Subject: Reception robot for our clinics

Hello,

We run outpatient clinics and need a robot that greets visitors, takes their details on a 43 inch portrait touch screen and leads them to the right room. It drives itself and returns to charge. We would take 200 a year. The works cost should stay under 6,000 dollars each, with no more than 15,000 dollars of tooling in all.

Our corridors are shared with beds, so it may be 800 mm long and 550 mm wide as it drives. It must pass doors 2,000 mm high and weigh no more than 100 kg. It travels at 0.8 m/s, climbs 1:12 ramps and crosses 10 mm sills, with 10 kg of supplies on a flat top. It has to notice people's shins ahead and on both sides.

Visitors lean on screens: 60 N on the middle of the glass must not tip it. Wheelchair users need the screen's lower edge no higher than 900 mm. A stop button must halt it within 0.5 m on the level without relying on software. It must stay put on a ramp with the power off, yet one nurse must be able to wheel it aside.

It works 15 hours between charges. Our wall docks are fixed: the robot backs onto two contacts centred 104 and 129 mm above the floor, each 72 x 10 mm, giving 29.2 V at 10 A. The display must mount by VESA 400 x 400 with M6 screws. A technician must be able to change the display on site, and the battery without taking the display down. Surfaces are wiped daily with mild cleaner, and drinks get spilled on the top.

Your maker should be an ordinary equipment builder, with sheet metal, machining, welding and electronics assembly in house, and regular suppliers of castings, mouldings, extrusions, printed parts, forgings, glass and coatings.

Regards,
Head of Facilities

**Design reasoning**

## What the corridor and the visitor ask

My mass budget is 74 kg, though the pieces add up to nearer 85 kg. I use 74 kg (726 N) against tipping, and 85 kg plus 10 kg of supplies (932 N) for ramps and brakes.

- Ramp: 932 x 0.083 = 77 N along the slope.
- Push: 60 N at the screen's centre, 1,294 mm up.

## Which way the screen faces

The cover glass alone is 548 mm wide and the framed screen 572 mm, so a screen that faced forward would break the 550 mm limit. I turn it sideways: the robot travels screen edge first. The price is that a push on the glass acts across the narrow side of the base.

| Choice | Taken | Alternative, and why it loses |
|---|---|---|
| Screen | faces sideways | facing forward: 572 mm wide |
| Wheels | drive wheel and rear castor on a rocker each side | all fixed: drive wheels lift at a ramp's foot; sprung drive wheels: a set force, so supplies load only the castors |
| Drive | hub motors | geared motors: a reducer and wheel bearings more on each side |
| Shell | rolled steel sheet | injection moulding: a mould this large would exceed the tooling limit |
| Mast | two posts 400 mm apart | one post: a push at the screen's edge twists it by 60 x 0.286 = 17 N m |

## Six wheels on an uneven floor

With six fixed wheels and the drive axle at the foot of a 1:12 ramp, the drive wheels would hang up to 299/12 x 287/586 = 12 mm in the air, depending on how the castors stand. So each drive wheel shares a rocker with the rear castor behind it. The pivot lies 105 mm behind the axle. By levers alone the tyres keep 38 to 48% of the weight, depending on how the castors stand.

The rocker lets the wheel rise 4.5 degrees and fall 3.5; driving forwards, the ramp's foot and crest take 3.3. Rubber rings on a shoulder screw end the travel. Both rockers turn on one 16 mm shaft, which keeps the wheels parallel.

## Driving, stopping, and being wheeled aside

The tyres are 168 mm in diameter, so 0.8 m/s is 91 rpm. Two motors rated at 5 N m push with 2 x 5/0.084 = 119 N against the ramp's 77 N. The 12 N m peak gives 286 N for sills.

Each hub holds a spring-applied 5 N m brake, so 119 N also holds the robot with the power off. The stop button's two channels cut the drive relays and brake coils directly. Stopping takes 0.8²/(2 x 119/95) = 0.26 m, plus about 0.02 m while the brakes close.

A momentary button beside the rear post feeds the brake coils straight from the battery. It frees the wheels with the stop pressed or the power off. An empty battery would leave them locked, so a reserve battery of 0.6 Ah on the upper shelf takes over: at the coils' 0.8 A it lasts 0.6/0.8 = 0.75 hours. It feeds nothing but this button, and is topped up from the main battery.

## Keeping it upright

The tyres stand 376 mm apart. In the worst case both loaded castors have swung inward: the tyres then carry 43% at 188 mm from the middle and the castors 57% at 126 mm, an arm of 153 mm. Tipping takes 726 x 153/1294 = 86 N.

Posts and screen stand to the left, which is also the way of the push. A 470 x 120 x 8 mm steel bar under the right side of the frame weighs 3.5 kg at 224 mm and moves the centre of mass back by 793/74 = 11 mm, about to the middle.

## From the glass to the floor

The screen bolts through its VESA holes to two Z-shaped rails, and these to the posts. Posts are 50 x 25 x 1.5 mm tube. The front one takes 55% of the push: 33 N x 916 mm = 30 N m at its foot, or 17 MPa, and the tube bends about 1.8 mm at screen height.

Stainless foot rails spread this over 40 x 10 mm cross bars. Four hexagon pillars carry it to the 4 mm base plate, so the mast does not rely on the thin shell.

## Seeing shins

A slot from 144 to 194 mm above the floor gives the lidar about 260 degrees of view. Its V-shaped back wall hides the front pillars, which is why they stand only 60 mm from the middle; the rear ones stand at 185 mm. A depth camera looks out above the slot through a dark window.

The lidar misses a leg that touches the body behind the slot. So each side of the shell has four infrared distance sensors, 200 mm above the floor and 101 mm apart. With 45 degrees of view, each finds a touching leg 70 mm thick up to 35 x (1 + sin 22.5°)/cos 22.5° = 52 mm to either side, so two neighbours leave no gap. The rearmost sits just ahead of the rear corner, which swings out in a turn.

## Pieces at 200 a year

Folded sheet parts need only a cutting file and standard bends, with inside radii equal to the thickness. The bezel needs one extrusion die.

| Pieces | Material | Process |
|---|---|---|
| Base plate, skirt stay | S235, 4 and 3 mm | laser; stay bent; powder coat |
| Shell, skirt, rear cover and its lip, switch plate | DC01, 1.2 mm | laser, roll or bend, powder coat |
| Rear shelf, cross rails, cover catch, battery cover, contact carrier, lidar plate | DC01, 2 mm | laser, bend where needed |
| Light channels, mudguards, corner keys | DC01 | laser, bend, zinc |
| Deck, upper shelf, slot liner, screen's back pan and cover | 5052 | laser, bend where needed |
| Frame tubes, cross bars, counterweight | S235 | saw, drill, weld |
| Wheel carriers; pivot blocks; pillars | 6061 | mill; saw and ream; turn |
| Castor arms; axle clamps | S355 | laser; saw |
| Rocker shaft; foot rails; post spacers | 304 | turn and grind; laser and polish; saw |
| Posts; feet; hanger pins | S235 | saw; mill; turn |
| Bezel | 6063 | extrude, mitre, anodise |
| Contact block; contacts | acetal; brass | mill |
| Window; diffusers | acrylic | laser and hot bend; rout |
| Power, controller and light boards | FR4 | etch, assemble |
| Cable bush; battery pad | PVC; foam | saw; cut |

Bought, among others: hub motors, castors, bushes, batteries, driver, converter, computers, router, sensors, display, glass, buttons, webcam and fasteners.

## Power and leads

The pack is 25.6 V, 60 Ah: 1,536 Wh x 0.95/90 W = 16 hours at an estimated mean of 90 W. At full ratings the screen's 55 W and about 30 W of computers, sensors and lights nearly use that up, before converter losses, motors and the brake coils' 20 W while driving. The mast's three leads run inside the rear post and part at screwed couplings behind the rear cover. The motor leads have slack loops, because the rockers move.

## Putting it together and opening it up

Rockers, castors and motors go under the base plate first; then shelf, slot liner, pillars, shell and top frame. Battery and rear shelf slide in from behind. Deck and mast follow, then the rear cover.

The screen hangs on two pins while it is bolted. For a new battery, the rear cover and rear shelf come off and the mast stays up.

## Check against the brief

- **Size:** met; about 715 x 480 mm over the castors as they swing, under 1,850 mm high with the webcam tilted; the limits are 800 x 550 and 2,000 mm.
- **Mass:** met; 74 kg budgeted, about 85 kg by adding up the pieces, of 100 kg allowed.
- **60 N on the glass:** met; 86 N tips it.
- **Leaning or shoving elsewhere:** missed; the first two weak spots below say why.
- **Screen's lower edge:** met, 805 mm of at most 900 mm.
- **Speed, ramp, holding:** met by calculation; at 91 rpm the rated 119 N exceeds the slope's 77 N plus about 25 N of rolling drag, and the brakes hold 119 N against 77 N.
- **10 mm sill:** to be tested; I estimate a tyre grip of nearly 0.7, which a wet floor may not give. If the tyres slip, larger front castors must lower the need.
- **Stop within 0.5 m:** 0.28 m calculated; to be tested.
- **Wheeling aside:** met on the level, at an estimated 25 N; up a 1:12 ramp it takes 77 + 25 = 102 N, to be tried by one nurse; with the main battery empty, the reserve frees the wheels for 45 minutes.
- **15 hours:** not shown; the mean may be at most 1,536 x 0.95/15 = 97 W. It must be worked out with the share of driving, then measured; above that, a larger pack or a dimmer screen is needed.
- **Dock, VESA:** met; contacts of 72 x 10 mm centred at 104 and 129 mm, wired for 29.2 V at 10 A; four M6 screws at 400 x 400 mm.
- **Seeing shins:** met by calculation; the lidar sees ahead and beside the nose, and the side sensors see a shin close against the body behind the slot. Dark trousers are to be tested.
- **10 kg on top:** met; the deck sags about 1 mm.
- **Spills and wiping:** a sponge seal closes the deck's edge, and the large outer metal surfaces are coated, anodised or stainless; the foot rails still need a seal against the deck; to be tested.
- **Display and battery changes:** met, though the screws of the battery and the rear shelf are undone from underneath; reaching them, 128 mm above the floor, is to be tried on site.
- **Cost and tooling:** not costed; a priced parts list and tooling quotes must show under 6,000 and at most 15,000 dollars before release. Sheet metal, bought hub motors and unsprung rockers serve them.

Weak spots, all still open:

- A hard shove at 1,500 mm tips it at about 74 N. All wheels, and the shell with them, must move out into the unused width, and outriggers that a nurse can fold by hand must widen its stance further while it stands.
- A backward push of about 60 N at the height of the screen's centre can lift the front castors until the rocker stops catch it. The outriggers must be fixed to the base plate and set feet down beside the rear castors too, to take this push while it stands; ballast in the nose would spoil the climb over sills.
- The computer, router and reserve battery are reached only with the mast off. They need a sealed hatch in the deck between the foot rails, and fixings undone from above.
- After a low-battery shutdown, some circuits keep draining the pack until the power button is released. The power board must cut them off by itself.

Still to be worked out are how far the wheels, rockers and shell can move out within 550 mm, the outriggers' reach, hinges and locks, and how the robot is kept from driving while they are down. The model below has neither the wider stance nor the outriggers, and must not be released without them.

design.py (build123d, millimetres) builds the pieces and their assembly, and ends with product, the parts list, where each made piece names the folder of its shop programs. Its other words: bodies: what moves as one, the first standing still; joins: how the copies of a body hold; joints: a tree, each at 0 in the pose drawn; holds_by: the pair that keeps a setting, or hand, or load; stops: copies that meet at the end of a range; rolls: how it runs on the floor; cables: drawn only; order: each copy with the way it comes from, and how far; show: about six seconds of the product at work; along: threaded on before the wire is fixed; carries: the load of its use; yearly: how many are made in a year; spec: the ratings, loads, sizes and flows of such a product; drives: what moves each axis; tools: tool points with their payload. Part 1 of 4:

FILE: design.py
"""Mobile reception robot: a 43 inch portrait touch screen on two posts over a differential-drive chassis.

x points to the lidar nose, y to the robot's left, z up; the origin lies on the floor between the drive wheels.
"""

from functools import cache
from math import asin, atan2, cos, degrees, hypot, radians, sin, tan

from build123d import *


# ---------------------------------------------------------------- shell
HALF_W = 235
REAR_X = -330
HEM_Z, RIM_Z = 95, 372  # lower and upper edge
SKIN_T = 1.2
REAR_R, NOSE_R, BOW_R = 40, 50, 1600  # rear corners, nose corners, bow of the nose
ROLL_FLAT = 3  # straight between two rolled radii
NOSE_X, NOSE_LEAN = 367, 7.5  # tip at the rim; the nose leans out
SKIRT_X, SKIRT_LEAN = 376, -22  # tip at the hem; the skirt leans in
SLOT_X, SLOT_Z0, SLOT_Z1 = 110, 144, 194
SEAM, BENT_SEAM = 0.3, 0.6  # gaps at a cut edge, and at a rolled or welded one
COVER_HOLE = 4  # round an M3 screw: takes up the bends and welds behind a cover
WALL_Y = HALF_W - SKIN_T
RIM_SCREWS_X = (-192, 139)
CHANNEL_SCREWS = ((-248, 195), (-100, 206))  # x, z
CHANNEL_SLOT = 10  # the rear one of these screws sits in a slot
ROOF_SCREW = (231, 206)
RIM_NOTCH_X, RIM_NOTCH = 243, (10, 5)  # half sunk in the upper edge of the lidar slot
CHEVRONS = ((-261, 0), (5, 40), (45, 80))  # tail and tip along x
CHEVRON_Z, CHEVRON_H, CHEVRON_POINT, CHEVRON_R = 168, 24, 8, 1.6
DIFFUSER_T, DIFFUSER_RIM = 2.8, 3  # flange behind the skin
WINDOW_Z, WINDOW_L, WINDOW_H = 209.5, 84, 19
PANE_L, PANE_H, PANE_T = 96, 25, 1.5  # overlap behind the skin
DECK_Z, DECK_T = RIM_Z, 3  # flush with the rim, so that a spill runs off
DECK_GAP, SEAL_T = 2.25, 3  # sponge strip round the deck's edge, squeezed and free
STAY_T, STAY_X, STAY_Y, STAY_R, STAY_END = 3, 340, 221, 40, 285  # backs the skirt's lower edge: inner outline, clear of the castors' swing
STAY_LEG_Y, STAY_FOOT_X = (56, 106), 300
STAY_SCREWS = [(315, s * y) for s in (-1, 1) for y in (68, 94)]
RANGER_AT, RANGER_D, RANGER_HOLE = (341, 60), 40, 36

# ---------------------------------------------------------------- rear face; u runs to the right as seen from behind
COVER_HALF, COVER_FLANGE = 188, 16
COVER_BEVEL = 12  # off the foot of each flange: clears a rear castor at the top of its travel
COVER_LIFT = 4.7  # the cover goes in so much too high, and drops onto the two teeth of its catch
LIP_HALF, LIP_Z, LIP_X, LIP_SLOT = 175, (338, 364), -294, 6  # the angle that stiffens the cover's upper edge and hangs on the teeth
CATCH_HALF, CATCH_WING, CATCH_X, HORN_X = 160, 30, (-284, -244), (-318, -290)
TOOTH_X, TOOTH_L, TOOTH_H, TOOTH_RAMP, TOOTH_PLAY = -306, 10, 4.4, (1.5, 3), 0.2  # the ramps draw the cover in against the deck's seal
CATCH_SCREWS_Y, CATCH_SLOT = (-100, 100), 10  # the slots set the cover flush
DISPLAY_Z, DISPLAY_W, DISPLAY_H = 305, 186, 86
DISPLAY_FRAME = (212, 90)
DISPLAY_STUDS = [(u, DISPLAY_Z + v) for u in (-100, 100) for v in (-30, 30)]
STOP_AT, STOP_D, STOP_HEAD, STOP_BARREL, STOP_TRAVEL, STOP_DEPTH = (150, 299), 60, 50, 54, 5, 66
POWER_AT, POWER_BARREL, POWER_TRAVEL, POWER_DEPTH = (0, 186), 19, 2.5, 37
SWITCH_PLATE = (62, 42)
REAR_SCREWS = [(s * u, z) for s in (-1, 1) for u, z in ((172, 181), (135, 191), (117, 181))]
DOCK_HALF, DOCK_TOP, DOCK_TAB_HALF, DOCK_TAB_Z = 177, 145, 96, 65  # the dark charging plate
DOCK_HEM = HEM_Z + 3  # clears a rear castor at the top of its travel
DOCK_STUDS = [(-150, 160), (150, 160)]  # hold it to the rear shelf, behind the cover
BRACKET_T = 2
CONTACT_Z, CONTACT_PITCH = 116.5, 25
RING_L, RING_H, RING_RISE = 92, 21, 4  # insulating rings
CONTACT_L, CONTACT_H, CONTACT_T, CONTACT_SUNK = 72, 10, 10, 0.5
CONTACT_SCREW_U, CONTACT_THREAD = 22, 6
FERRULE_D, FERRULE_L = 6, 6  # a terminal is clamped metal on metal through the insulator
BLOCK_L, BLOCK_H, BLOCK_T, BLOCK_R, BLOCK_SCREW_U = 116, 50, 12, 4, 52
SONAR_AT, SONAR_D, SONAR_BARREL, SONAR_DEPTH = [(-74, 118), (74, 118)], 22, 18, 28
BEACON_AT, BEACON_D, BEACON_BARREL, BEACON_DEPTH = [(-15, 80), (15, 80)], 19, 14, 24

# ---------------------------------------------------------------- wheels
WHEEL_D, TYRE_W, TRACK = 168, 44, 376
AXLE_Z = WHEEL_D / 2
RIM_D, DRUM_D, DRUM_OUT, CAP_D, CAP_OUT = 132, 116, 36, 46, 43
AXLE_D, AXLE_FLAT, AXLE_BORE = 16, 6.5, 8
STATOR_D, STATOR_SLOTS, MAGNET_POLES, STACK = 107, 27, 30, (-10, 16)
HUB_BEARINGS = ((17, 35, 10, -25), (15, 32, 9, 29))  # 6003 and 6002: bore, outside, width, place
BRAKE_D, BRAKE_COIL_D, BRAKE_SLEEVE, BRAKE_DISC_Z, BRAKE_DISC_T, BRAKE_AIR = 88, 70, (52, 44), 26, 2, 0.2  # inside the hub
CASTOR_D, CASTOR_W, CASTOR_H, TRAIL = 100, 32, 128, 32
CASTOR_HUB_D, FORK_GAP, FORK_T = 76, 38, 2.5
CASTOR_PLATE, CASTOR_HOLES = (100, 85, 3), (80, 60)
CASTOR_X, CASTOR_Y = (-255, 267), 158
CASTORS = [(x, y) for x in CASTOR_X for y in (-CASTOR_Y, CASTOR_Y)]
CASTOR_PITCHES = [CASTOR_HOLES if x > 0 else CASTOR_HOLES[::-1] for x, _ in CASTORS]  # the rear plates lie crosswise
CASTOR_SCREWS = [(x + i * a / 2, y + j * b / 2) for (x, y), (a, b) in zip(CASTORS, CASTOR_PITCHES) for i in (-1, 1) for j in (-1, 1)]
FRONT_CASTOR_SCREWS = [(x, y) for x, y in CASTOR_SCREWS if x > 0]

# ---------------------------------------------------------------- base plate and rockers
# On each side the drive wheel and the rear castor share a rocker; the front castors are fixed to the base plate.
BASE_T = 4
BASE_Z = CASTOR_H + BASE_T
BAY_X, BAY_HALF = -274, 61  # notch for the charging gear; the plate runs on beside it, as a slide for the battery
ROCKER_X, ROCKER_Y, ROCKER_Z = -105, 138, 102
BUMP, DROOP = 4.5, 3.5  # degrees by which the drive wheel rises and falls; the crest and the foot of a 1:12 ramp take 3.3 each
SHAFT_D, SHAFT_PLAY, SHAFT_L = 16, 0.04, 354  # one shaft for both rockers keeps the wheels parallel
BUSH_D, BUSH_L, BUSH_FLANGE, BUSH_WALL, SIDE_PLAY = 18, 17, 24, 1, 0.2  # flanged composite bushes in an H7 bore
CARRIER_T, CARRIER_R, SEAT_W, SEAT_Z, BELLY = 36, 8, 52, -6, (-120, 2)  # heights from the axle
TAIL_X, TAIL_H = (-200, -150), 24  # the carrier's tail bears the castor arm, clear of the castor's swing
ARM_T, ARM_R, ARM_SCREWS_X = 8, 6, (-189, -161)
ARM_DOWEL_X = sum(ARM_SCREWS_X) / 2
ARM_PLAY = 4.5  # round the castor arm, in the base plate's window
CLAMP_W, CLAMP_T = 35, 10
CLAMP_SCREWS = [(x, y) for x in (-17, 17) for y in (-9, 9)]
THREAD_L, DRILL_L = 16, 20  # blind tapped holes of the carriers, pivot blocks and shelf pillars
PIVOT_BLOCK_X, PIVOT_BLOCK_T, PIVOT_BLOCK_H, PIVOT_SCREWS_X = (-150, -90), 20, 40, (-142, -120)
PIVOT_REACH = CARRIER_T / 2 + BUSH_WALL + SIDE_PLAY + PIVOT_BLOCK_T / 2
PIVOT_BLOCKS_Y = [s * ROCKER_Y + i * PIVOT_REACH for s in (-1, 1) for i in (-1, 1)]
PIVOT_SCREWS = [(x, y) for y in PIVOT_BLOCKS_Y for x in PIVOT_SCREWS_X]
SET_SCREW_L = 6
DOWEL_D, DOWEL_L, DOWEL_OUT = 5, 12, 4  # ISO 2338
DOWELS = [(sum(PIVOT_SCREWS_X) / 2, y) for y in (PIVOT_BLOCKS_Y[0], PIVOT_BLOCKS_Y[-1])]  # set the shaft square
LEAD_IN = 0.5  # chamfer of bores and shaft ends
LIMIT_X, LIMIT_D, LIMIT_L, LIMIT_HOLE = -9, 10, 30, 16  # a shoulder screw through the base plate, with a rubber ring above it and one below, ends the travel
LIMITS = [(LIMIT_X, y) for y in (-ROCKER_Y, ROCKER_Y)]
WASHER_D, WASHER_BORE, WASHER_T = 30, 10.5, 2.5  # ISO 7093 M10
BUFFER_BORE, BUFFER_T = 9.5, 4  # stretched onto the screw
CARRIER_Z = round(CASTOR_H - BUFFER_T - (LIMIT_X + WASHER_D / 2 - ROCKER_X) * sin(radians(BUMP)), 1)  # its top
WASHER_Z = CARRIER_Z + LIMIT_L - WASHER_T
GUARD_T, GUARD_HALF, GUARD_H, GUARD_Y, GUARD_FOOT = 1, 92, 54, (157.3, 218), 14  # mudguard
GUARD_SCREWS = [(x, y) for y in (-188, 188) for x in (-99.5, 99.5)]
MOTOR_LEAD_D, MOTOR_LEAD_HOLES = 7, [(55, -128), (55, 128)]
GROMMET, MOTOR_GROMMET = (25, 19, 31), (35, 28, 42)  # hole, bore, flange: the bores pass an RJ45 or USB plug, and the motors' 24 x 10 plug
GROMMET_HOLE, GROMMET_BEAD, GROMMET_LIP = GROMMET[0], 0.8, 2
P_CLIP_X, P_CLIP_W, P_CLIP_T, P_CLIP_LINER, P_CLIP_SCREW, P_CLIP_END = 22, 12, 0.8, 1.5, 12, 18
P_CLIP_R = MOTOR_LEAD_D / 2 + P_CLIP_LINER + P_CLIP_T
P_CLIP_SCREWS = [(P_CLIP_X, y + P_CLIP_SCREW * y / abs(y)) for _, y in MOTOR_LEAD_HOLES]

# ---------------------------------------------------------------- posts, and the frame under them
POST_X, POST_Y, POST_W, POST_D, POST_WALL, POST_R = (-190, 210), 104.5, 50, 25, 1.5, 3
POST_TOP, POST_LEAD_Z = 1490, 1189
SPACER_D, SPACER_WALL, SPACER_HOLE, SPACER_L = 12, 1.5, 12.2, 25  # keeps a bolt from crushing the post
RAIL_W, RAIL_T, RAIL_Y, RAIL_SCREWS_Y = 70, 6, (-223, 138), (-148, 25)
TAIL_SCREW_Y = 128  # holds the rail down behind the post, with room for a driver 22 across
POST_Z = DECK_Z + RAIL_T
FOOT_H, FOOT_PLAY, FOOT_SCREW_X, LEAD_HOLE = 20, 0.4, 17.5, 19.2  # the play is kept on the bore measured on each lot of tube
LINING_D, LINING_WALL, LINING_OUT, LINING_HOLE = 19, 1, 2, 20  # lines the way from the chassis into the rear post; the hole passes the mast's plugs
HANGER_D, HANGER_HOLE, HANGER_NECK, HANGER_GAP, HANGER_HEAD, HANGER_HEAD_T = 8, 8.2, 10, 2.5, 16, 3  # the screen hangs on two pins while it is bolted
# The mast's leads part at three screwed couplings on a flange of the cover catch, right behind the rear cover
COUPLING_Z, COUPLING_Y, COUPLING_FLANGE = 326, {"supply": 84, "network": 110, "aerial": 136}, 14  # the flange runs on so far round them
SOCKETS = {"supply": (12, 1, 9.5, 15, 12, 10, 14), "network": (8, 1, 11, 12, 8, 10, 11), "aerial": (6.35, 0.706, 11, 9, 4.5, 12, 8)}  # thread, pitch, its length, collar, tail and its length, nut
PLUGS = {"supply": (15, 13, 31), "network": (12, 10, 33), "aerial": (9, 4.5, 20)}  # ring, body, length
SOCKET_NUT_T, PLUG_GAP, PLUG_RING_L = 2, 0.5, 8.5
MAST_LEADS = {"supply": (5, -4.5, -1), "network": (5, 1, 5.5), "aerial": (3, 5.5, 0)}  # diameter; where it lies in the post's bush and grommet, along x and z
FRAME_Z = DECK_Z - DECK_T
TUBE, TUBE_WALL, TUBE_R, TUBE_VENT, FRAME_HALF = 20, 3, 4.5, 4, 290
BAR_W, BAR_T = 40, 10
FRAME_SPAN = 2 * (WALL_Y - TUBE)
SIDE_TUBE_Y = WALL_Y - TUBE / 2
WEIGHT_L, WEIGHT_T, WEIGHT_H = 470, 8, 120  # flat bar on the right side: offsets the posts and the screen, which stand to the left
END_TUBE_X = FRAME_HALF - TUBE
CATCH_Z = FRAME_Z - TUBE
PILLAR_FLATS, PILLAR_THREAD, PILLAR_Y = 19, 22, (185, 60)  # hexagon bar
SPIGOT_D, SPIGOT_L, SPIGOT_HOLE, SPIGOT_RELIEF = 12, 3, 12.2, 2  # centres a pillar in the base plate
PILLAR_L = FRAME_Z - BAR_T - BASE_Z
PILLARS = [(x, s * y) for x, y in zip(POST_X, PILLAR_Y) for s in (-1, 1)]

# ---------------------------------------------------------------- lidar slot and lights
LINER_T = 2
FLOOR_Z = SLOT_Z0 - LINER_T
VEE_X, VEE_HALF = 268, 24  # flat apex of the slot's back wall
LIDAR_X, LIDAR_BASE, LIDAR_D, LIDAR_TOP, LIDAR_CUT = 305, 60, 46, 190, 66
LIDAR_SCREWS = [(LIDAR_X + x, y) for x in (-23, 23) for y in (-23, 23)]
LIDAR_PORT_X, LIDAR_PORT_W, LIDAR_PORT_H = 258, 36, 8  # opening behind the lidar, in the floor and the foot of the wall
LIDAR_PLATE_X, LIDAR_PLATE_HALF, LIDAR_PLATE_T, LIDAR_BAY_X = (250, 337), 52, 2, 256  # the lidar comes out downward on a plate of its own
LIDAR_PLATE_SCREWS = [(x, y) for x in (266, 326) for y in (-43, 43)]
FLOOR_SCREWS = [(128, -172), (128, 172), (185, 0)]
FLOOR_PADS = [(305, -85), (305, 85)]
LIDAR_LEAD_X = 232
CAMERA_X, CAMERA_SIZE = 325, (25, 90, 25)
CAMERA_SCREWS = [(CAMERA_X, -34), (CAMERA_X, 34)]
CHANNEL_T, CHANNEL_X, CHANNEL_Y, CHANNEL_STEP, CHANNEL_TOP = 1.5, (-264, 84), 222, 184, 215
CHANNEL_FOOT_Y, CHANNEL_FOOT_X, CHANNEL_ARCH = 203, (-200, -108), 156
CHANNEL_FEET = [(x, 211) for x in (-170, -122)]
SHIN_AT = [(x, 200) for x in (26, -75, -176, -277)]  # x, z; the last one sits behind the light channel's end
SHIN_D, SHIN_BARREL, SHIN_DEPTH = 19, 14, 20
BOARD_T, BOARD_R = 1.6, 2
LIGHT_BOARD, LIGHT_PLUG_U = (340, 16), -163
LIGHT_X = (CHEVRONS[0][0] + CHEVRONS[-1][1]) / 2

# ---------------------------------------------------------------- battery, shelves and boards
BATTERY_X, BATTERY_SIZE = -40, (280, 170, 150)
PAD_FREE, PAD_T = 4, 3  # foam, free and squeezed
HANDLE_SPAN, HANDLE_OUT, HANDLE_BAR, HANDLE_Z, HANDLE_PLAY = 96, 40, 10, 130, 2  # one at each end of the pack
STRAP_HALF, STRAP_PLAY, STRAP_FOOT, STRAP_LIP = 80, 0.5, 20, 20
STRAP_SCREWS = [(BATTERY_X + s * (BATTERY_SIZE[0] / 2 + 13), y) for s in (-1, 1) for y in (-68, 68)]
SHELF_X = REAR_X + SKIN_T + BRACKET_T  # rear shelf
SHELF_Z, SHELF_FRONT, SHELF_HALF, SHELF_FOOT, SHELF_WINDOW = 217, -208, 180, -304, (100, 205)
SHELF_SCREWS = [(-314, s * y) for s in (-1, 1) for y in (110, 130)]
UPPER_SIZE, UPPER_T = (300, 312), 3  # upper shelf
SHELF_PILLAR_D, SHELF_PILLAR_L = 12, 168
SHELF_PILLARS = [(x, s * y) for x, y in ((-55, 110), (92, 128)) for s in (-1, 1)]
UPPER_UNDER = BASE_Z + SHELF_PILLAR_L
UPPER_Z = UPPER_UNDER + UPPER_T
UPPER_NOTCH_X, UPPER_NOTCH_Y = (36, 62), 119  # open at the side, for a motor lead
CLINCH = {3: (4.2, 6.3, 1.5), 4: (5.4, 7.9, 2), 5: (6.4, 8.7, 2)}  # self-clinching nuts: hole, body, height
STANDOFF_L, STANDOFF_HOLE, FLOOR_STANDOFF_HOLE = 10, CLINCH[3][0], 7.1
POWER_BOARD, POWER_BOARD_AT = (100, 170), (-262, 85)
POWER_HOLES = [(u, v) for u in (-45, 45) for v in (-80, 0, 80)]
POWER_PLUGS = {"battery": (27, 70), "drives": (27, -45), "dock": (-28, 70), "screen": (-24, -32), "converter": (-2, -32),
               "stop": (-19, -72), "button": (-3, -72), "link": (23, -72), "enable": (-34, -72), "brakes": (-44.5, -58), "release": (-34, 17),
               "reserve": (40, -60)}
POWER_Z = SHELF_Z - BRACKET_T + STANDOFF_L
CONTROL_BOARD, CONTROL_AT = (80, 130), (-100, -40)
CONTROL_HOLES = [(u, v) for u in (-35, 35) for v in (-60, 60)]
CONTROL_PLUGS = {"right sonar": (-31, -44), "right beacon": (-31, -22), "left beacon": (-31, 0), "left sonar": (-31, 22), "link": (-31, 43),
                 "right light": (31, -44), "driver": (31, -22), "computer": (31, 0), "left light": (31, 22), "supply": (31, 44), "battery": (0, -54),
                 "right shins": (0, -34), "left shins": (0, 54)}
CONTROL_Z = UPPER_UNDER + STANDOFF_L
# bought boxes: middle, size, pitch of their four tapped holes
DRIVER = ((-262, -90), (97, 150, 31), (80, 134))
CONVERTER = ((-105, 68), (74, 74, 32), (60, 60))
COMPUTER = ((65, -25), (130, 110, 42), (100, 90))
ROUTER = ((105, 85), (85, 60, 26), (64, 40))
RESERVE = ((84, -102), (126, 32, 38), (114, 20))  # opens the brakes when the battery is empty
PLUG_L = 12  # how far a mated plug stands out of a box

# ---------------------------------------------------------------- screen; seen from behind, u to the right, v up, w out of the back
SCREEN_X, SCREEN_BACK, SCREEN_Z = 29, 37, 1294  # the screen hangs 19 ahead of the posts' middle
SCREEN_W, SCREEN_H, SCREEN_D = 572, 978, 26
BEZEL_W, BEZEL_T = 18, 2
PAN_T = 1
BEZEL_WEB, BEZEL_LEDGE, BEZEL_LEDGE_T, PAN_SCREW_IN = 3, 11, 4, 7
WEB_AT = PAN_T + SEAM
LONG_SCREWS, SHORT_SCREWS = (-420, -140, 140, 420), (-230, -80, 80, 230)
PAN_SCREWS = [(s * (SCREEN_W / 2 - PAN_SCREW_IN), v) for s in (-1, 1) for v in LONG_SCREWS] + [(u, s * (SCREEN_H / 2 - PAN_SCREW_IN)) for s in (-1, 1) for u in SHORT_SCREWS]
KEY_LEG, KEY_H, KEY_T, KEY_SCREW, KEY_W = 45, 16, 3, 30, -15
GLASS, FILM_T, LCD_T = (548, 954, 3), 0.5, 12
TAPE_W, TAPE_T, GASKET_T, AIR_GAP = 6, 1, 3, 2  # foam frames before and behind the glass; 60 N bows the glass by 1.7
SETTING_BLOCK = (50, 8, 5)  # two of rubber in the lower bezel bear the glass's weight; drawn free
SETTING_AT = [(s * GLASS[0] / 4, WEB_AT + BEZEL_WEB + (SETTING_BLOCK[1] - SCREEN_H) / 2) for s in (-1, 1)]  # under the glass's quarter points
LIP_W = BEZEL_T - SCREEN_D
GLASS_W = LIP_W + TAPE_T
FILM_W = GLASS_W + GLASS[2]
LCD_W = FILM_W + FILM_T + AIR_GAP
VESA = [(u, v) for v in (-200, 200) for u in (-200, 200)]  # VESA 400 x 400, M6
HOOD_W, HOOD_H, HOOD_D, HOOD_FOOT, HOOD_V = 240, 260, 38, 16, -30  # electronics cover; it lifts straight off between the posts and the cross rails
HOOD_SCREWS = [(u, HOOD_V + s * (HOOD_H / 2 + 9)) for s in (-1, 1) for u in (-90, 90)]
RIBBON_WINDOW, RIBBON_V, RIBBONS_U = (160, 24), -38, (-60, 0, 60)
MAINBOARD = ((0, -105), (146, 100), (136, 90))  # middle, size, hole pitch
BACKLIGHT = ((-58, 8), (100, 54), (90, 44))
TOUCH = ((62, 8), (70, 44), (60, 34))
SPEAKERS, SPEAKER_SIZE, SPEAKER_PITCH = [(-58, 68), (58, 68)], (76, 44, 22), 90
BOARD_W = STANDOFF_L - PAN_T
CROSS_L, CROSS_UP, CROSS_WEB, CROSS_DOWN, CROSS_BOLT, CROSS_HANGER, CROSS_LEAD = 460, 15, -19, -75, -38, -62, (-145, 25)
AERIAL_AT, AERIAL_BARREL, AERIAL_DEPTH, AERIAL_BASE, AERIAL_STUB = (150, 32), 12, 12, (22, 12), (10, 80)  # on the upper cross rail, in free air
RELEASE_AT, RELEASE_GROMMET = (175, -48), (12, 8, 16)  # brake release button on the lower cross rail, under the thumb of a hand on the rear post
CROSS_D = POST_Y - POST_D / 2 - SCREEN_BACK
POSTS_U = [SCREEN_X - x for x in POST_X]
CROSS_V = sorted({v for _, v in VESA})
POST_BOLTS_Z = [SCREEN_Z + v + CROSS_BOLT for v in CROSS_V]
HANGER_Z = SCREEN_Z + CROSS_V[1] + CROSS_HANGER
SCREEN_TOP = SCREEN_Z + SCREEN_H / 2
WEBCAM_L, WEBCAM_H, WEBCAM_D, WEBCAM_RISE, WEBCAM_TILT = 118, 42, 52, 23, 20
WEBCAM_BEZEL, WEBCAM_STEP = 12, 1  # the front frame stands proud of the case
CLIP_W, CLIP_T, CLIP_LIP, CLIP_PIVOT = 62, 6, 16, (2, 14)  # pivot: behind the screen's back, above its top

CLEAR = {3: 3.4, 4: 4.5, 5: 5.5, 6: 6.6, 8: 9}  # clearance holes
CORE = {6: 5, 8: 6.8}  # tapping drills
WELD_NUT_HOLE, WELD_NUT_H, WELD_NUT_PILOT = 10.5, 6.5, 0.9  # DIN 929 M8
SUNK = 2.24  # head of an ISO 10642 screw, in diameters
THROUGH = 2000
UP, DOWN = (0, 0, 1), (0, 0, -1)
ON = (Align.CENTER, Align.CENTER, Align.MIN)


# ================================================================ features that many pieces share
def block(xs, ys, zs, mode=Mode.ADD):
    """A box between two x, two y and two z."""
    spans = [sorted(pair) for pair in (xs, ys, zs)]
    with Locations(tuple(a for a, _ in spans)):
        Box(*(b - a for a, b in spans), align=Align.MIN, mode=mode)


def disc(d, z0, z1, at=(0, 0), mode=Mode.ADD):
    """A cylinder along z."""
    with Locations((*at, min(z0, z1))):
        Cylinder(d / 2, abs(z1 - z0), align=ON, mode=mode)


def holes(points, d, plane=Plane.XY, depth=None):
    """Holes square to a plane: right through, or so deep under it."""
    with Locations(*[plane.location * Pos(*p) for p in points]):
        Hole(d / 2, depth) if depth else Cylinder(d / 2, THROUGH, mode=Mode.SUBTRACT)


def countersinks(points, screw, plane, depth):
    with Locations(*[plane.location * Pos(*p) for p in points]):
        CounterSinkHole(CLEAR[screw] / 2, SUNK * screw / 2, depth, counter_sink_angle=90)


def blind_threads(points, screw, z, way):
    """Blind tapped holes that run up or down from a level."""
    for point in points:
        disc(screw, z, z + way * THREAD_L, point, Mode.SUBTRACT)
        disc(CORE[screw], z, z + way * DRILL_L, point, Mode.SUBTRACT)


def dowel_hole(point, z):
    """Reamed down from a level; it ends in the drill's point."""
    disc(DOWEL_D, z, z - DOWEL_L, point, Mode.SUBTRACT)
    with Locations(at((*point, z - DOWEL_L), DOWN)):
        Cone(DOWEL_D / 2, 0, 0.3 * DOWEL_D, align=ON, mode=Mode.SUBTRACT)


def corners(middle, pitch):
    return [(middle[0] + i * pitch[0] / 2, middle[1] + j * pitch[1] / 2) for i in (-1, 1) for j in (-1, 1)]


def both_sides(half):
    """A closed outline from its half on the positive side of the first axis."""
    return [*half, *[(a, -b) for a, b in reversed(half)]]


def folded(points, t, plane):
    """Section of a sheet of thickness t bent at an inside radius of t; the points are its middle line."""
    pts = [Vector(*p) for p in points]
    ways = [(b - a).normalized() for a, b in zip(pts, pts[1:])]
    lefts = [Vector(-w.Y, w.X) for w in (ways[0], *ways, ways[-1])]
    shifts = [(a + b) * (t / 2 / (1 + a.dot(b))) for a, b in zip(lefts, lefts[1:])]
    with BuildSketch() as section:
        Polygon(*[p + s for p, s in zip(pts, shifts)], *[p - s for p, s in zip(pts[::-1], shifts[::-1])], align=None)
        for p, s, a, b in zip(pts[1:], shifts[1:], ways, ways[1:]):
            inside = s if a.cross(b).Z > 0 else -s
            fillet(section.vertices().sort_by_distance(p + inside)[0], t)
            fillet(section.vertices().sort_by_distance(p - inside)[0], 2 * t)
    return plane * section.sketch


def nose_angle(bow, corner):
    """Half the angle of the bow, such that bow, flat and corner together reach the side."""
    return degrees(asin((HALF_W - corner) / hypot(bow - corner, ROLL_FLAT)) - atan2(ROLL_FLAT, bow - corner))


def nose_outline(inset, length, bow=BOW_R, corner=NOSE_R):
    """The bowed nose with its round corners; the skin's tip lies at the origin, the sides run back by length."""
    a = nose_angle(bow, corner)
    with BuildSketch() as outline:
        with BuildLine():
            front = CenterArc((-bow, 0), bow - inset, -a, 2 * a)
            ends = []
            for side, start in ((-1, front @ 0), (1, front @ 1)):
                flat = PolarLine(start, ROLL_FLAT, side * (90 + a))
                turn = JernArc(flat @ 1, flat % 1, corner - inset, side * (90 - a))
                ends.append(Line(turn @ 1, (-length, side * (HALF_W - inset))) @ 1)
            Line(*ends)
        make_face()
    return outline.sketch


def nose_plane(x, z, lean):
    """Square to the leaning nose, through its tip."""
    a = radians(lean)
    return Plane((x, 0, z), x_dir=(cos(a), 0, -sin(a)), z_dir=(sin(a), 0, cos(a)))


def nose_plan(x, z, lean, level, back, gap):
    """A level panel that fits inside the leaning nose at that level and runs back to x = back."""
    c = cos(radians(lean))
    tip = x + (level - z) * tan(radians(lean))
    return Pos(tip, 0) * nose_outline(SKIN_T + gap, tip - back, round(BOW_R * c), round(NOSE_R / c, 1))


def chevrons(inset):
    """The light bar's three arrows about its middle; their corners are rounded for the cutter."""
    with BuildSketch() as arrows:
        for tail, tip in CHEVRONS:
            with Locations((-LIGHT_X, 0)):
                Polygon((tail, -CHEVRON_H / 2), (tip - CHEVRON_POINT, -CHEVRON_H / 2), (tip, 0), (tip - CHEVRON_POINT, CHEVRON_H / 2),
                        (tail, CHEVRON_H / 2), (tail + CHEVRON_POINT, 0), align=None)
        fillet(arrows.vertices(), CHEVRON_R)
        if inset:
            offset(amount=-inset)
    return arrows.sketch


def vee(back):
    """The V of the slot's back wall, moved back by so much: its half on the left."""
    return [(VEE_X - back, VEE_HALF), (SLOT_X - back, WALL_Y - SEAM)]


SIDE = Plane.XZ  # x and z as they lie in the robot
NOSE = nose_plane(NOSE_X, RIM_Z, NOSE_LEAN)
WINDOW_DROP = (RIM_Z - WINDOW_Z) / cos(radians(NOSE_LEAN))
WINDOW = Plane(NOSE.from_local_coords((0, 0, -WINDOW_DROP)), x_dir=(0, 1, 0), z_dir=NOSE.x_dir)


# ================================================================ shell and covers
def nose_band(x, z, lean, z0, z1, back):
    """The skin round the nose between two levels."""
    plane = nose_plane(x, z, lean)
    with BuildPart() as band:
        extrude(plane * nose_outline(0, 900), amount=400, dir=plane.z_dir, both=True)
        extrude(plane * nose_outline(SKIN_T, 901), amount=401, dir=plane.z_dir, both=True, mode=Mode.SUBTRACT)
        block((back, 2 * x), (-2 * HALF_W, 2 * HALF_W), (z0, z1), Mode.INTERSECT)
    return band.part


@cache
def make_shell():
    with BuildPart() as shell:
        with BuildSketch(Plane.XY.offset(HEM_Z)):  # sides and rear corners
            with Locations((REAR_X + 500, 0)):
                RectangleRounded(1000, 2 * HALF_W, REAR_R)
                RectangleRounded(1000 - 2 * SKIN_T, 2 * WALL_Y, REAR_R - SKIN_T, mode=Mode.SUBTRACT)
            with Locations((SLOT_X + 500, 0)):
                Rectangle(1000, 4 * HALF_W, mode=Mode.SUBTRACT)
            with Locations((REAR_X, 0)):
                Rectangle(REAR_R, 2 * (COVER_HALF + BENT_SEAM), mode=Mode.SUBTRACT)
        extrude(amount=RIM_Z - HEM_Z)
        add(nose_band(NOSE_X, RIM_Z, NOSE_LEAN, SLOT_Z1, RIM_Z, SLOT_X))
        extrude(SIDE * Pos(LIGHT_X, CHEVRON_Z) * chevrons(0), amount=2 * HALF_W, both=True, mode=Mode.SUBTRACT)
        with BuildSketch(WINDOW):
            SlotOverall(WINDOW_L, WINDOW_H)
        extrude(amount=10, both=True, mode=Mode.SUBTRACT)
        holes([*[(x, FRAME_Z - TUBE / 2) for x in RIM_SCREWS_X], CHANNEL_SCREWS[1], ROOF_SCREW], COVER_HOLE, SIDE)
        holes(SHIN_AT, SHIN_BARREL + BENT_SEAM, SIDE)
        with BuildSketch(SIDE):
            with Locations(CHANNEL_SCREWS[0]):
                SlotOverall(CHANNEL_SLOT, COVER_HOLE)
            with Locations((RIM_NOTCH_X, SLOT_Z1)):
                SlotOverall(*RIM_NOTCH)
        extrude(amount=2 * HALF_W, both=True, mode=Mode.SUBTRACT)
    return shell.part


def make_nose_skirt():
    return nose_band(SKIRT_X, HEM_Z, SKIRT_LEAN, HEM_Z, SLOT_Z0, SLOT_X)


def make_skirt_stay():
    """Lies inside the skirt's lower edge and takes a knock on two legs into the base plate."""
    h, (y0, y1) = STAY_T / 2, STAY_LEG_Y
    x = STAY_X - 2 * STAY_T
    leg = [(STAY_X + STAY_T, HEM_Z + h), (x, HEM_Z + h), (x, CASTOR_H - h), (STAY_FOOT_X, CASTOR_H - h)]
    with BuildPart() as stay:
        with BuildSketch(Plane.XY.offset(HEM_Z)):
            add(nose_plan(SKIRT_X, HEM_Z, SKIRT_LEAN, HEM_Z + STAY_T, STAY_END, BENT_SEAM))
            RectangleRounded(2 * STAY_X, 2 * STAY_Y, STAY_R, mode=Mode.SUBTRACT)
        extrude(amount=STAY_T)
        for side in (-1, 1):
            extrude(folded(leg, STAY_T, SIDE.offset(side * (y0 + y1) / 2)), amount=(y1 - y0) / 2, both=True)
        holes(STAY_SCREWS, CLEAR[5])
    return stay.part


def pane_outline():
    with BuildSketch() as outline:
        RectangleRounded(PANE_L, PANE_H, 5)
    return outline.sketch


def make_nose_window():
    """Dark acrylic, curved to lie on the inside of the nose."""
    with BuildPart() as pane:
        with BuildSketch(Plane.XZ.offset(-PANE_H)):
            with Locations((0, -BOW_R)):
                Circle(BOW_R - SKIN_T)
                Circle(BOW_R - SKIN_T - PANE_T, mode=Mode.SUBTRACT)
        extrude(amount=2 * PANE_H)
        extrude(pane_outline(), amount=-10, mode=Mode.INTERSECT)
    return pane.part


def make_diffuser():
    """The arrows stand on a flange and fill the skin's cut-outs flush; z = 0 is the skin's inside."""
    with BuildPart() as diffuser:
        with BuildSketch():
            RectangleRounded(CHEVRONS[-1][1] - CHEVRONS[0][0] + 2 * DIFFUSER_RIM, CHEVRON_H + 2 * DIFFUSER_RIM, DIFFUSER_RIM)
        extrude(amount=-DIFFUSER_T)
        extrude(chevrons(SEAM), amount=SKIN_T, dir=UP)
    return diffuser.part


def make_left_channel():
    """Carries a light board behind the diffuser, and stands the shell on the base plate."""
    h = CHANNEL_T / 2
    line = [(WALL_Y - h, CHANNEL_TOP), (WALL_Y - h, CHANNEL_STEP + h), (CHANNEL_Y - h, CHANNEL_STEP + h), (CHANNEL_Y - h, BASE_Z + h), (CHANNEL_FOOT_Y, BASE_Z + h)]
    with BuildPart() as channel:
        extrude(folded(line, CHANNEL_T, Plane.YZ.offset(CHANNEL_X[0])), amount=CHANNEL_X[1] - CHANNEL_X[0], dir=(1, 0, 0))
        for arch in zip(CHANNEL_X, CHANNEL_FOOT_X):  # room for the castor arm and the wheel
            block(arch, (0, HALF_W), (BASE_Z, CHANNEL_ARCH), Mode.SUBTRACT)
        holes(CHANNEL_SCREWS, CLINCH[3][0], SIDE)
        holes(SHIN_AT[:-1], SHIN_BARREL + BENT_SEAM, SIDE)
        holes(CHANNEL_FEET, CLINCH[4][0])
    return channel.part


def make_right_channel():
    with BuildPart() as channel:
        mirror(make_left_channel(), about=Plane.XZ)
    return channel.part


def deck_plan(gap):
    """So far inside the skin all round."""
    with BuildSketch() as plan:
        add(nose_plan(NOSE_X, RIM_Z, NOSE_LEAN, DECK_Z - DECK_T / 2, REAR_X + SKIN_T + gap, gap))
        fillet(plan.vertices().group_by(Axis.X)[0], REAR_R - SKIN_T - gap)
    return plan.sketch


def make_deck():
    with BuildPart() as deck:
        extrude(deck_plan(DECK_GAP), amount=DECK_T, dir=UP)
        holes([(x, y) for x in POST_X for y in RAIL_SCREWS_Y], CLEAR[8])
        holes([(x, TAIL_SCREW_Y) for x in POST_X], CLEAR[6])
        holes([(POST_X[0], POST_Y)], LINING_HOLE)
        holes([RANGER_AT], RANGER_HOLE)
    return deck.part


def make_deck_seal():
    """Stuck round the deck's edge; the skin squeezes it."""
    with BuildPart() as seal:
        extrude(deck_plan(DECK_GAP - SEAL_T), amount=DECK_T, dir=UP)
        extrude(deck_plan(DECK_GAP), amount=DECK_T, dir=UP, mode=Mode.SUBTRACT)
    return seal.part


def make_slot_floor():
    with BuildPart() as floor:
        with BuildSketch():
            add(nose_plan(SKIRT_X, HEM_Z, SKIRT_LEAN, SLOT_Z0, SLOT_X - 4, BENT_SEAM))
            with Locations((LIDAR_X, 0)):
                RectangleRounded(LIDAR_CUT, LIDAR_CUT, 8, mode=Mode.SUBTRACT)
            with Locations(((LIDAR_X + LIDAR_PORT_X) / 2, 0)):
                RectangleRounded(LIDAR_X - LIDAR_PORT_X, LIDAR_PORT_W, 4, mode=Mode.SUBTRACT)
        extrude(amount=LINER_T)
        holes(FLOOR_SCREWS, CLEAR[4])
        holes(PILLARS[2:], PILLAR_FLATS + 5)
        holes([(LIDAR_LEAD_X, 0)], GROMMET_HOLE)
    return floor.part


def make_slot_wall():
    (x0, y0), (x1, y1) = vee(LINER_T / 2)
    with BuildPart() as wall:
        extrude(folded([(x1, 1 - y1), (x0, -y0), (x0, y0), (x1, y1 - 1)], LINER_T, Plane.XY), amount=SLOT_Z1 - SLOT_Z0, dir=UP)
        with BuildSketch(Plane.YZ.offset(VEE_X)):
            RectangleRounded(LIDAR_PORT_W, 2 * LIDAR_PORT_H, 4)
        extrude(amount=-LINER_T, mode=Mode.SUBTRACT)
    return wall.part


def make_lidar_plate():
    """z = 0 is its top."""
    x0, x1 = LIDAR_PLATE_X
    with BuildPart() as plate:
        with BuildSketch():
            with Locations(((x0 + x1) / 2, 0)):
                RectangleRounded(x1 - x0, 2 * LIDAR_PLATE_HALF, 4)
        extrude(amount=-LIDAR_PLATE_T)
        holes(LIDAR_SCREWS + LIDAR_PLATE_SCREWS, CLEAR[4])
    return plate.part


def make_slot_roof():
    """Closes the slot from above and carries the depth camera; z = 0 is its underside."""
    x, z = ROOF_SCREW
    tab, h = (x - 20, x + 20), LINER_T / 2
    with BuildPart() as roof:
        with BuildSketch():
            add(nose_plan(NOSE_X, RIM_Z, NOSE_LEAN, SLOT_Z1, SLOT_X - 8, BENT_SEAM))
            Polygon(*both_sides([*vee(8), (0, WALL_Y)]), align=None, mode=Mode.SUBTRACT)
        extrude(amount=LINER_T)
        for side in (-1, 1):  # a screw tab at each side, with reliefs
            block((tab[0] - LINER_T, tab[1] + LINER_T), (side * (WALL_Y - 3 * LINER_T), side * HALF_W), (0, LINER_T), Mode.SUBTRACT)
            line = [(side * (WALL_Y - 4 * LINER_T), h), (side * (WALL_Y - h), h), (side * (WALL_Y - h), z - SLOT_Z1 + 10)]
            extrude(folded(line, LINER_T, Plane.YZ.offset(tab[0])), amount=tab[1] - tab[0], dir=(1, 0, 0))
        holes([(x, z - SLOT_Z1)], CLINCH[3][0], SIDE)
        holes(CAMERA_SCREWS, CLEAR[3])
    return roof.part


def make_rear_cover():
    """z = 0 is its outer face, y the height above the floor."""
    u, h = COVER_HALF - SKIN_T / 2, SKIN_T / 2
    with BuildPart() as cover:
        extrude(folded([(-u, -COVER_FLANGE), (-u, -h), (u, -h), (u, -COVER_FLANGE)], SKIN_T, Plane.XZ.offset(-HEM_Z)), amount=RIM_Z - HEM_Z, dir=(0, 1, 0))
        chamfer(cover.edges().filter_by(Axis.X).group_by(Axis.Z)[0].group_by(Axis.Y)[0], COVER_BEVEL)
        for side in (-1, 1):  # the bends end under the deck's seal, and the flanges pass under it when the cover is lifted
            block((side * (COVER_HALF - 2 * SKIN_T), side * HALF_W), (FRAME_Z - SEAM - COVER_LIFT, RIM_Z), (0, -COVER_FLANGE), Mode.SUBTRACT)
        block((-DOCK_HALF, DOCK_HALF), (HEM_Z, DOCK_TOP), (0, -SKIN_T), Mode.SUBTRACT)
        block((-DISPLAY_W / 2, DISPLAY_W / 2), (DISPLAY_Z - DISPLAY_H / 2, DISPLAY_Z + DISPLAY_H / 2), (0, -SKIN_T), Mode.SUBTRACT)
        holes([STOP_AT], STOP_BARREL + SEAM)
        holes([POWER_AT], POWER_BARREL + 0.2)
        holes(REAR_SCREWS, COVER_HOLE)
        holes(DISPLAY_STUDS, 3)
    return cover.part


def make_cover_lip():
    """Lies inside the rear cover, as that is drawn; its leg passes over the display."""
    h, (z0, z1) = SKIN_T / 2, LIP_Z
    with BuildPart() as lip:
        extrude(folded([(z0, -SKIN_T - h), (z1 - h, -SKIN_T - h), (z1 - h, REAR_X - LIP_X)], SKIN_T, Plane.YZ), amount=LIP_HALF, both=True)
        with BuildSketch():
            with Locations((0, DISPLAY_Z)):
                RectangleRounded(DISPLAY_FRAME[0] + 4, DISPLAY_FRAME[1] + 1, 2)
        extrude(amount=-2 * SKIN_T, mode=Mode.SUBTRACT)
        with BuildSketch(Plane.XZ.offset(-z1)):
            with Locations(*[(s * (CATCH_HALF - BRACKET_T / 2), REAR_X - TOOTH_X) for s in (-1, 1)]):
                Rectangle(LIP_SLOT, TOOTH_L + 2 * TOOTH_PLAY)
        extrude(amount=SKIN_T, mode=Mode.SUBTRACT)
    return lip.part


def make_cover_catch():
    """Screwed under the rear end tube, whose underside is z = 0. A horn at each end carries the rear cover; the flange in front takes the mast's couplings."""
    h, (x0, x1), (ramp, rise), bend = BRACKET_T / 2, CATCH_X, TOOTH_RAMP, 2 * BRACKET_T
    seat = LIP_Z[1] - SKIN_T - CATCH_Z
    tip, low, edge, wing = seat + TOOTH_H, COUPLING_Z - COUPLING_FLANGE - CATCH_Z, CATCH_HALF - bend, CATCH_HALF - CATCH_WING
    y0, y1 = min(COUPLING_Y.values()) - COUPLING_FLANGE, max(COUPLING_Y.values()) + COUPLING_FLANGE
    with BuildPart() as catch:
        with BuildSketch() as plan:
            Polygon(*both_sides([(x0, wing), (HORN_X[0], wing), (HORN_X[0], edge), (x1 - bend, edge)]), align=None)
            fillet([v for v in plan.vertices() if abs(v.Y) < edge], bend)
            with Locations(*[(-END_TUBE_X, y) for y in CATCH_SCREWS_Y]):
                SlotOverall(CATCH_SLOT, CLEAR[4], mode=Mode.SUBTRACT)
        extrude(amount=BRACKET_T, dir=DOWN)
        for side in (-1, 1):
            horn = [(side * (edge - bend), -h), (side * (CATCH_HALF - h), -h), (side * (CATCH_HALF - h), tip)]
            extrude(folded(horn, BRACKET_T, Plane.YZ.offset(HORN_X[0])), amount=HORN_X[1] - HORN_X[0], dir=(1, 0, 0))
        with BuildSketch(SIDE):  # the shoulders beside each tooth
            with Locations((TOOTH_X, seat)):
                Rectangle(2 * (HORN_X[1] - HORN_X[0]), TOOTH_H, align=(Align.CENTER, Align.MIN))
                half = [(0, TOOTH_L / 2), (TOOTH_H - rise, TOOTH_L / 2), (TOOTH_H, TOOTH_L / 2 - ramp)]
                Polygon(*[(x, z) for z, x in both_sides(half)], align=None, mode=Mode.SUBTRACT)
        extrude(amount=CATCH_HALF, both=True, mode=Mode.SUBTRACT)
        extrude(folded([(x1 - 2 * bend, -h), (x1 - h, -h), (x1 - h, low)], BRACKET_T, SIDE.offset(-y0)), amount=y1 - y0, dir=(0, 1, 0))
        for name, y in COUPLING_Y.items():
            holes([(y, COUPLING_Z - CATCH_Z)], round(SOCKETS[name][0] + 0.2, 1), Plane.YZ)
    return catch.part

def make_switch_plate():
    with BuildPart() as plate:
        with BuildSketch():
            RectangleRounded(*SWITCH_PLATE, 2)
        extrude(amount=SKIN_T)
        holes([(0, 0)], POWER_BARREL + 0.2)
    return plate.part


# ================================================================ charging contacts
CONTACTS_V = (-CONTACT_PITCH / 2, CONTACT_PITCH / 2)
CONTACT_SEAT = RING_RISE - CONTACT_SUNK - CONTACT_T
CONTACT_PLAY, CONTACT_DRILL = 0.2, CONTACT_THREAD + 1.5
FERRULES, FERRULE_HOLE = [(s * CONTACT_SCREW_U, v) for s, v in zip((1, -1), CONTACTS_V)], FERRULE_D + 0.3
BLOCK_HOLES = [*[(-u, v) for u, v in FERRULES], (-BLOCK_SCREW_U, 0), (BLOCK_SCREW_U, 0)]
BLOCK_STUDS = [(-BLOCK_SCREW_U, CONTACT_Z), (BLOCK_SCREW_U, CONTACT_Z)]


def make_contact_carrier():
    """z = 0 is its inner face, y the height above the floor."""
    half = [(DOCK_TAB_Z, DOCK_TAB_HALF), (DOCK_HEM, DOCK_TAB_HALF), (DOCK_HEM, SHELF_HALF), (SHELF_WINDOW[1], SHELF_HALF), (SHELF_WINDOW[1], 40), (160, 40)]
    with BuildPart() as carrier:
        with BuildSketch() as plate:
            Polygon(*[(u, z) for z, u in both_sides(half)], align=None)
            fillet(plate.vertices(), 1.5)
            with Locations(*[(0, CONTACT_Z + v) for v in CONTACTS_V]):
                SlotOverall(RING_L + 2 * SEAM, RING_H + 2 * SEAM, mode=Mode.SUBTRACT)
        extrude(amount=BRACKET_T, dir=UP)
        holes(REAR_SCREWS, COVER_HOLE)
        holes(SONAR_AT, SONAR_BARREL + SEAM)
        holes(BEACON_AT, BEACON_BARREL + SEAM)
        holes(BLOCK_STUDS + DOCK_STUDS, 3)
    return carrier.part


def make_contact_block():
    with BuildPart() as insulator:
        with BuildSketch():
            RectangleRounded(BLOCK_L, BLOCK_H, BLOCK_R)
        extrude(amount=-BLOCK_T)
        with BuildSketch():
            with Locations(*[(0, v) for v in CONTACTS_V]):
                SlotOverall(RING_L, RING_H)
        extrude(amount=RING_RISE)
        with BuildSketch(Plane.XY.offset(CONTACT_SEAT)):
            with Locations(*[(0, v) for v in CONTACTS_V]):
                SlotOverall(CONTACT_L + CONTACT_PLAY, CONTACT_H + CONTACT_PLAY)
        extrude(amount=2 * CONTACT_T, mode=Mode.SUBTRACT)
        holes(BLOCK_HOLES, CLEAR[3])
        holes(FERRULES, FERRULE_HOLE)
    return insulator.part


def make_contact():
    with BuildPart() as contact:
        with BuildSketch():
            SlotOverall(CONTACT_L, CONTACT_H)
        extrude(amount=CONTACT_T)
        for u in (-CONTACT_SCREW_U, CONTACT_SCREW_U):
            disc(3, 0, CONTACT_THREAD, (u, 0), Mode.SUBTRACT)
            disc(2.5, 0, CONTACT_DRILL, (u, 0), Mode.SUBTRACT)
    return contact.part


# ================================================================ base plate, frame and shelves
def arm_outline(play=0):
    """The left castor arm about its rocker's middle plane: a pad under which the castor is screwed, and a tongue."""
    with BuildSketch() as outline:
        with Locations((CASTOR_X[0], CASTOR_Y - ROCKER_Y)):
            Rectangle(CASTOR_PLATE[1] + 2 * play, CASTOR_PLATE[0] + 2 * play)
        with Locations(((CASTOR_X[0] + TAIL_X[1]) / 2, 0)):
            Rectangle(TAIL_X[1] - CASTOR_X[0] + 2 * play, CARRIER_T + 2 * play)
        fillet(outline.vertices(), ARM_R)
    return outline.sketch


def make_base_plate():
    edge, arch, inner = HALF_W - 7, WHEEL_D / 2 + 4, ROCKER_Y + CARRIER_T / 2
    half = [(BAY_X, BAY_HALF), (-322, BAY_HALF), (-322, 178), (-311, 184), (-311, 210), (-293, edge),  # rear corner
            (-arch, edge), (-arch, inner), (arch, inner), (arch, edge),  # wheel
            (300, edge), (340, 188), (340, LIDAR_CUT / 2), (LIDAR_BAY_X, LIDAR_CUT / 2)]
    window = Pos(0, ROCKER_Y) * arm_outline(ARM_PLAY)
    with BuildPart() as plate:
        with BuildSketch() as plan:
            Polygon(*both_sides(half), align=None)
            fillet(plan.vertices(), BASE_T)
            add(window, mode=Mode.SUBTRACT)
            mirror(window, about=Plane.XZ, mode=Mode.SUBTRACT)
        extrude(amount=BASE_T, dir=UP)
        holes(FRONT_CASTOR_SCREWS, WELD_NUT_HOLE)
        holes(STRAP_SCREWS, CLEAR[5])
        holes(FLOOR_SCREWS, FLOOR_STANDOFF_HOLE)
        holes(PILLARS, SPIGOT_HOLE)
        holes(PIVOT_SCREWS + SHELF_PILLARS, CLEAR[6])
        holes(DOWELS, DOWEL_D)
        holes(LIMITS, LIMIT_HOLE)
        holes(SHELF_SCREWS + [(x, s * y) for x, y in CHANNEL_FEET for s in (-1, 1)], CLEAR[4])
        holes(GUARD_SCREWS + LIDAR_PLATE_SCREWS, 4)
        holes(STAY_SCREWS, 5)
        holes(MOTOR_LEAD_HOLES, MOTOR_GROMMET[0])
    return plate.part


def tapped_ends(z0, z1, d, depth, drill):
    """A blind tapped hole in each end of an upright bar."""
    for end, way in ((z0, 1), (z1, -1)):
        disc(d, end, end + way * depth, mode=Mode.SUBTRACT)
        disc(drill, end, end + way * (depth + 4), mode=Mode.SUBTRACT)


def make_pillar():
    """z = 0 is the shoulder that stands on the base plate."""
    with BuildPart() as pillar:
        with BuildSketch():
            RegularPolygon(PILLAR_FLATS / 2, 6, major_radius=False)
        extrude(amount=PILLAR_L)
        disc(SPIGOT_D, 0, -SPIGOT_L)
        chamfer(pillar.edges().sort_by(Axis.Z)[0], LEAD_IN)
        tapped_ends(-SPIGOT_L, PILLAR_L, 8, PILLAR_THREAD, 6.8)
        disc(CLEAR[8], -SPIGOT_L, SPIGOT_RELIEF - SPIGOT_L, mode=Mode.SUBTRACT)  # clears the run-out of the bolt's thread
    return pillar.part


def make_shelf_pillar():
    with BuildPart() as pillar:
        disc(SHELF_PILLAR_D, 0, SHELF_PILLAR_L)
        chamfer(pillar.edges().filter_by(GeomType.CIRCLE), LEAD_IN)
        tapped_ends(0, SHELF_PILLAR_L, 6, THREAD_L, CORE[6])
    return pillar.part


def frame_tube(length):
    with BuildSketch(Plane.YZ.offset(-length / 2)) as section:
        RectangleRounded(TUBE, TUBE, TUBE_R)
        RectangleRounded(TUBE - 2 * TUBE_WALL, TUBE - 2 * TUBE_WALL, TUBE_R - TUBE_WALL, mode=Mode.SUBTRACT)
    return section.sketch


def make_side_tube():
    with BuildPart() as tube:
        extrude(frame_tube(2 * FRAME_HALF), amount=2 * FRAME_HALF)
        holes([(x, 0) for x in RIM_SCREWS_X], 3, SIDE.offset(TUBE / 2), TUBE / 2)
    return tube.part


def make_end_tube():
    with BuildPart() as tube:
        extrude(frame_tube(FRAME_SPAN), amount=FRAME_SPAN)
        holes([(0, 0)], TUBE_VENT)
        holes([(y, 0) for y in CATCH_SCREWS_Y], 4, Plane((0, 0, -TUBE / 2), (1, 0, 0), DOWN), TUBE / 2)
    return tube.part


def make_cross_bar():
    """Takes a foot rail's screws; z = 0 is its top. It suits both pairs of pillars."""
    with BuildPart() as bar:
        block((-BAR_W / 2, BAR_W / 2), (-FRAME_SPAN / 2, FRAME_SPAN / 2), (-BAR_T, 0))
        holes([(0, y) for y in RAIL_SCREWS_Y], 8)
        holes([(0, TAIL_SCREW_Y)], 6)
        holes([(0, POST_Y)], LINING_HOLE)
        countersinks([(0, s * y) for y in PILLAR_Y for s in (-1, 1)], 8, Plane.XY, BAR_T)
    return bar.part


def make_counterweight():
    """Welded on edge under the right side tube, whose underside is z = 0."""
    with BuildPart() as weight:
        with BuildSketch(Plane.YZ):
            Rectangle(WEIGHT_T, WEIGHT_H, align=(Align.CENTER, Align.MAX))
        extrude(amount=WEIGHT_L / 2, both=True)
    return weight.part


def placed(points, middle):
    return [(middle[0] + u, middle[1] + v) for u, v in points]


def make_rear_shelf():
    """Stands on the base plate, backs the rear cover and carries the power board and the wheel driver."""
    h, (half, top) = BRACKET_T / 2, SHELF_WINDOW
    line = [(SHELF_FOOT, BASE_Z + h), (SHELF_X + h, BASE_Z + h), (SHELF_X + h, SHELF_Z - h), (SHELF_FRONT, SHELF_Z - h)]
    with BuildPart() as shelf:
        extrude(folded(line, BRACKET_T, SIDE), amount=SHELF_HALF, both=True)
        block((SHELF_X, SHELF_FOOT), (-half, half), (BASE_Z, top), Mode.SUBTRACT)
        holes(REAR_SCREWS, CLINCH[3][0], Plane.YZ)
        holes(DOCK_STUDS, CLEAR[3], Plane.YZ)
        holes(SHELF_SCREWS, CLINCH[4][0], Plane.XY.offset(BASE_Z + BRACKET_T), BRACKET_T)
        holes(placed(POWER_HOLES, POWER_BOARD_AT), STANDOFF_HOLE, Plane.XY.offset(SHELF_Z), BRACKET_T)
        holes(corners(DRIVER[0], DRIVER[2]), CLEAR[4], Plane.XY.offset(SHELF_Z), BRACKET_T)
    return shelf.part


BOX_SCREWS = [p for middle, _, pitch in (CONVERTER, COMPUTER, ROUTER, RESERVE) for p in corners(middle, pitch)]


def make_upper_shelf():
    """Stands on four pillars over the battery."""
    x0, x1 = UPPER_NOTCH_X
    with BuildPart() as shelf:
        with BuildSketch():
            RectangleRounded(*UPPER_SIZE, 15)
            with Locations(*[((x0 + x1) / 2, s * UPPER_SIZE[1] / 2) for s in (-1, 1)]):
                RectangleRounded(x1 - x0, UPPER_SIZE[1] - 2 * UPPER_NOTCH_Y, 8, mode=Mode.SUBTRACT)
        extrude(amount=UPPER_T)
        holes(SHELF_PILLARS, CLEAR[6])
        holes(P_CLIP_SCREWS, CLINCH[5][0])
        holes(BOX_SCREWS, CLEAR[4])
        holes(placed(CONTROL_HOLES, CONTROL_AT), STANDOFF_HOLE)
    return shelf.part


def make_battery_cover():
    """Screwed from below, so that it slides out at the rear with the battery; its legs stand astride the battery's handles."""
    h, top = BRACKET_T / 2, BATTERY_SIZE[2] + PAD_T + BRACKET_T / 2
    x, y = (size / 2 + STRAP_PLAY + h for size in BATTERY_SIZE[:2])
    with BuildPart() as cover:
        extrude(folded([(-x - STRAP_FOOT, h), (-x, h), (-x, top), (x, top), (x, h), (x + STRAP_FOOT, h)], BRACKET_T, SIDE), amount=STRAP_HALF, both=True)
        extrude(folded([(-y, top - STRAP_LIP), (-y, top), (y, top), (y, top - STRAP_LIP)], BRACKET_T, Plane.YZ), amount=x - 40, both=True)
        with BuildSketch(Plane.YZ):
            RectangleRounded(HANDLE_SPAN + HANDLE_BAR + 2 * HANDLE_PLAY, 2 * (HANDLE_Z + HANDLE_BAR), 6)
        extrude(amount=BATTERY_SIZE[0], both=True, mode=Mode.SUBTRACT)
        holes(placed(STRAP_SCREWS, (-BATTERY_X, 0)), CLINCH[5][0])
    return cover.part


def make_battery_pad():
    """Foam; the cover squeezes it onto the battery."""
    with BuildPart() as pad:
        with BuildSketch():
            RectangleRounded(BATTERY_SIZE[0] - 40, 2 * STRAP_HALF - 10, 10)
        extrude(amount=PAD_FREE)
    return pad.part


# ================================================================ rockers
ROCKER_BORE = (ROCKER_X, ROCKER_Z - AXLE_Z)
CARRIER_TOP, TAIL_TOP = CARRIER_Z - AXLE_Z, CASTOR_H - AXLE_Z
ARM_THREADS = corners((CASTOR_X[0], CASTOR_Y - ROCKER_Y), CASTOR_PITCHES[0])


def carrier_outline():
    """A beam with a groove for the axle under its front end, and a raised tail."""
    (x0, x1), x, groove = TAIL_X, SEAT_W / 2, AXLE_D + 0.1
    with BuildSketch() as beam:
        Polygon((x, SEAT_Z), (x, CARRIER_TOP), (x1, CARRIER_TOP), (x1, TAIL_TOP), (x0, TAIL_TOP), (x0, TAIL_TOP - TAIL_H), BELLY, (-x, SEAT_Z), align=None)
        fillet(beam.vertices().sort_by_distance((x1, CARRIER_TOP, 0))[0], CARRIER_R)
        with Locations((0, AXLE_D / 2 - groove)):
            SlotOverall(2 * groove, groove, rotation=90, mode=Mode.SUBTRACT)
    return beam.sketch


def make_wheel_carrier():
    """The origin lies on the axle."""
    with BuildPart() as carrier:
        extrude(SIDE * carrier_outline(), amount=CARRIER_T / 2, both=True)
        holes([ROCKER_BORE], BUSH_D, SIDE)
        chamfer([e for e in carrier.edges().filter_by(GeomType.CIRCLE) if e.is_closed], BUSH_WALL)
        blind_threads(CLAMP_SCREWS, 6, SEAT_Z, 1)
        blind_threads([(LIMIT_X, 0)], 8, CARRIER_TOP, -1)
        blind_threads([(x, 0) for x in ARM_SCREWS_X], 8, TAIL_TOP, -1)
        dowel_hole((ARM_DOWEL_X, 0), TAIL_TOP)
    return carrier.part


def make_castor_arm():
    """z = 0 is its middle; turned over, it serves the right side."""
    with BuildPart() as arm:
        extrude(arm_outline(), amount=ARM_T / 2, both=True)
        holes(ARM_THREADS, 8)
        holes([(x, 0) for x in ARM_SCREWS_X], CLEAR[8])
        holes([(ARM_DOWEL_X, 0)], DOWEL_D)
    return arm.part
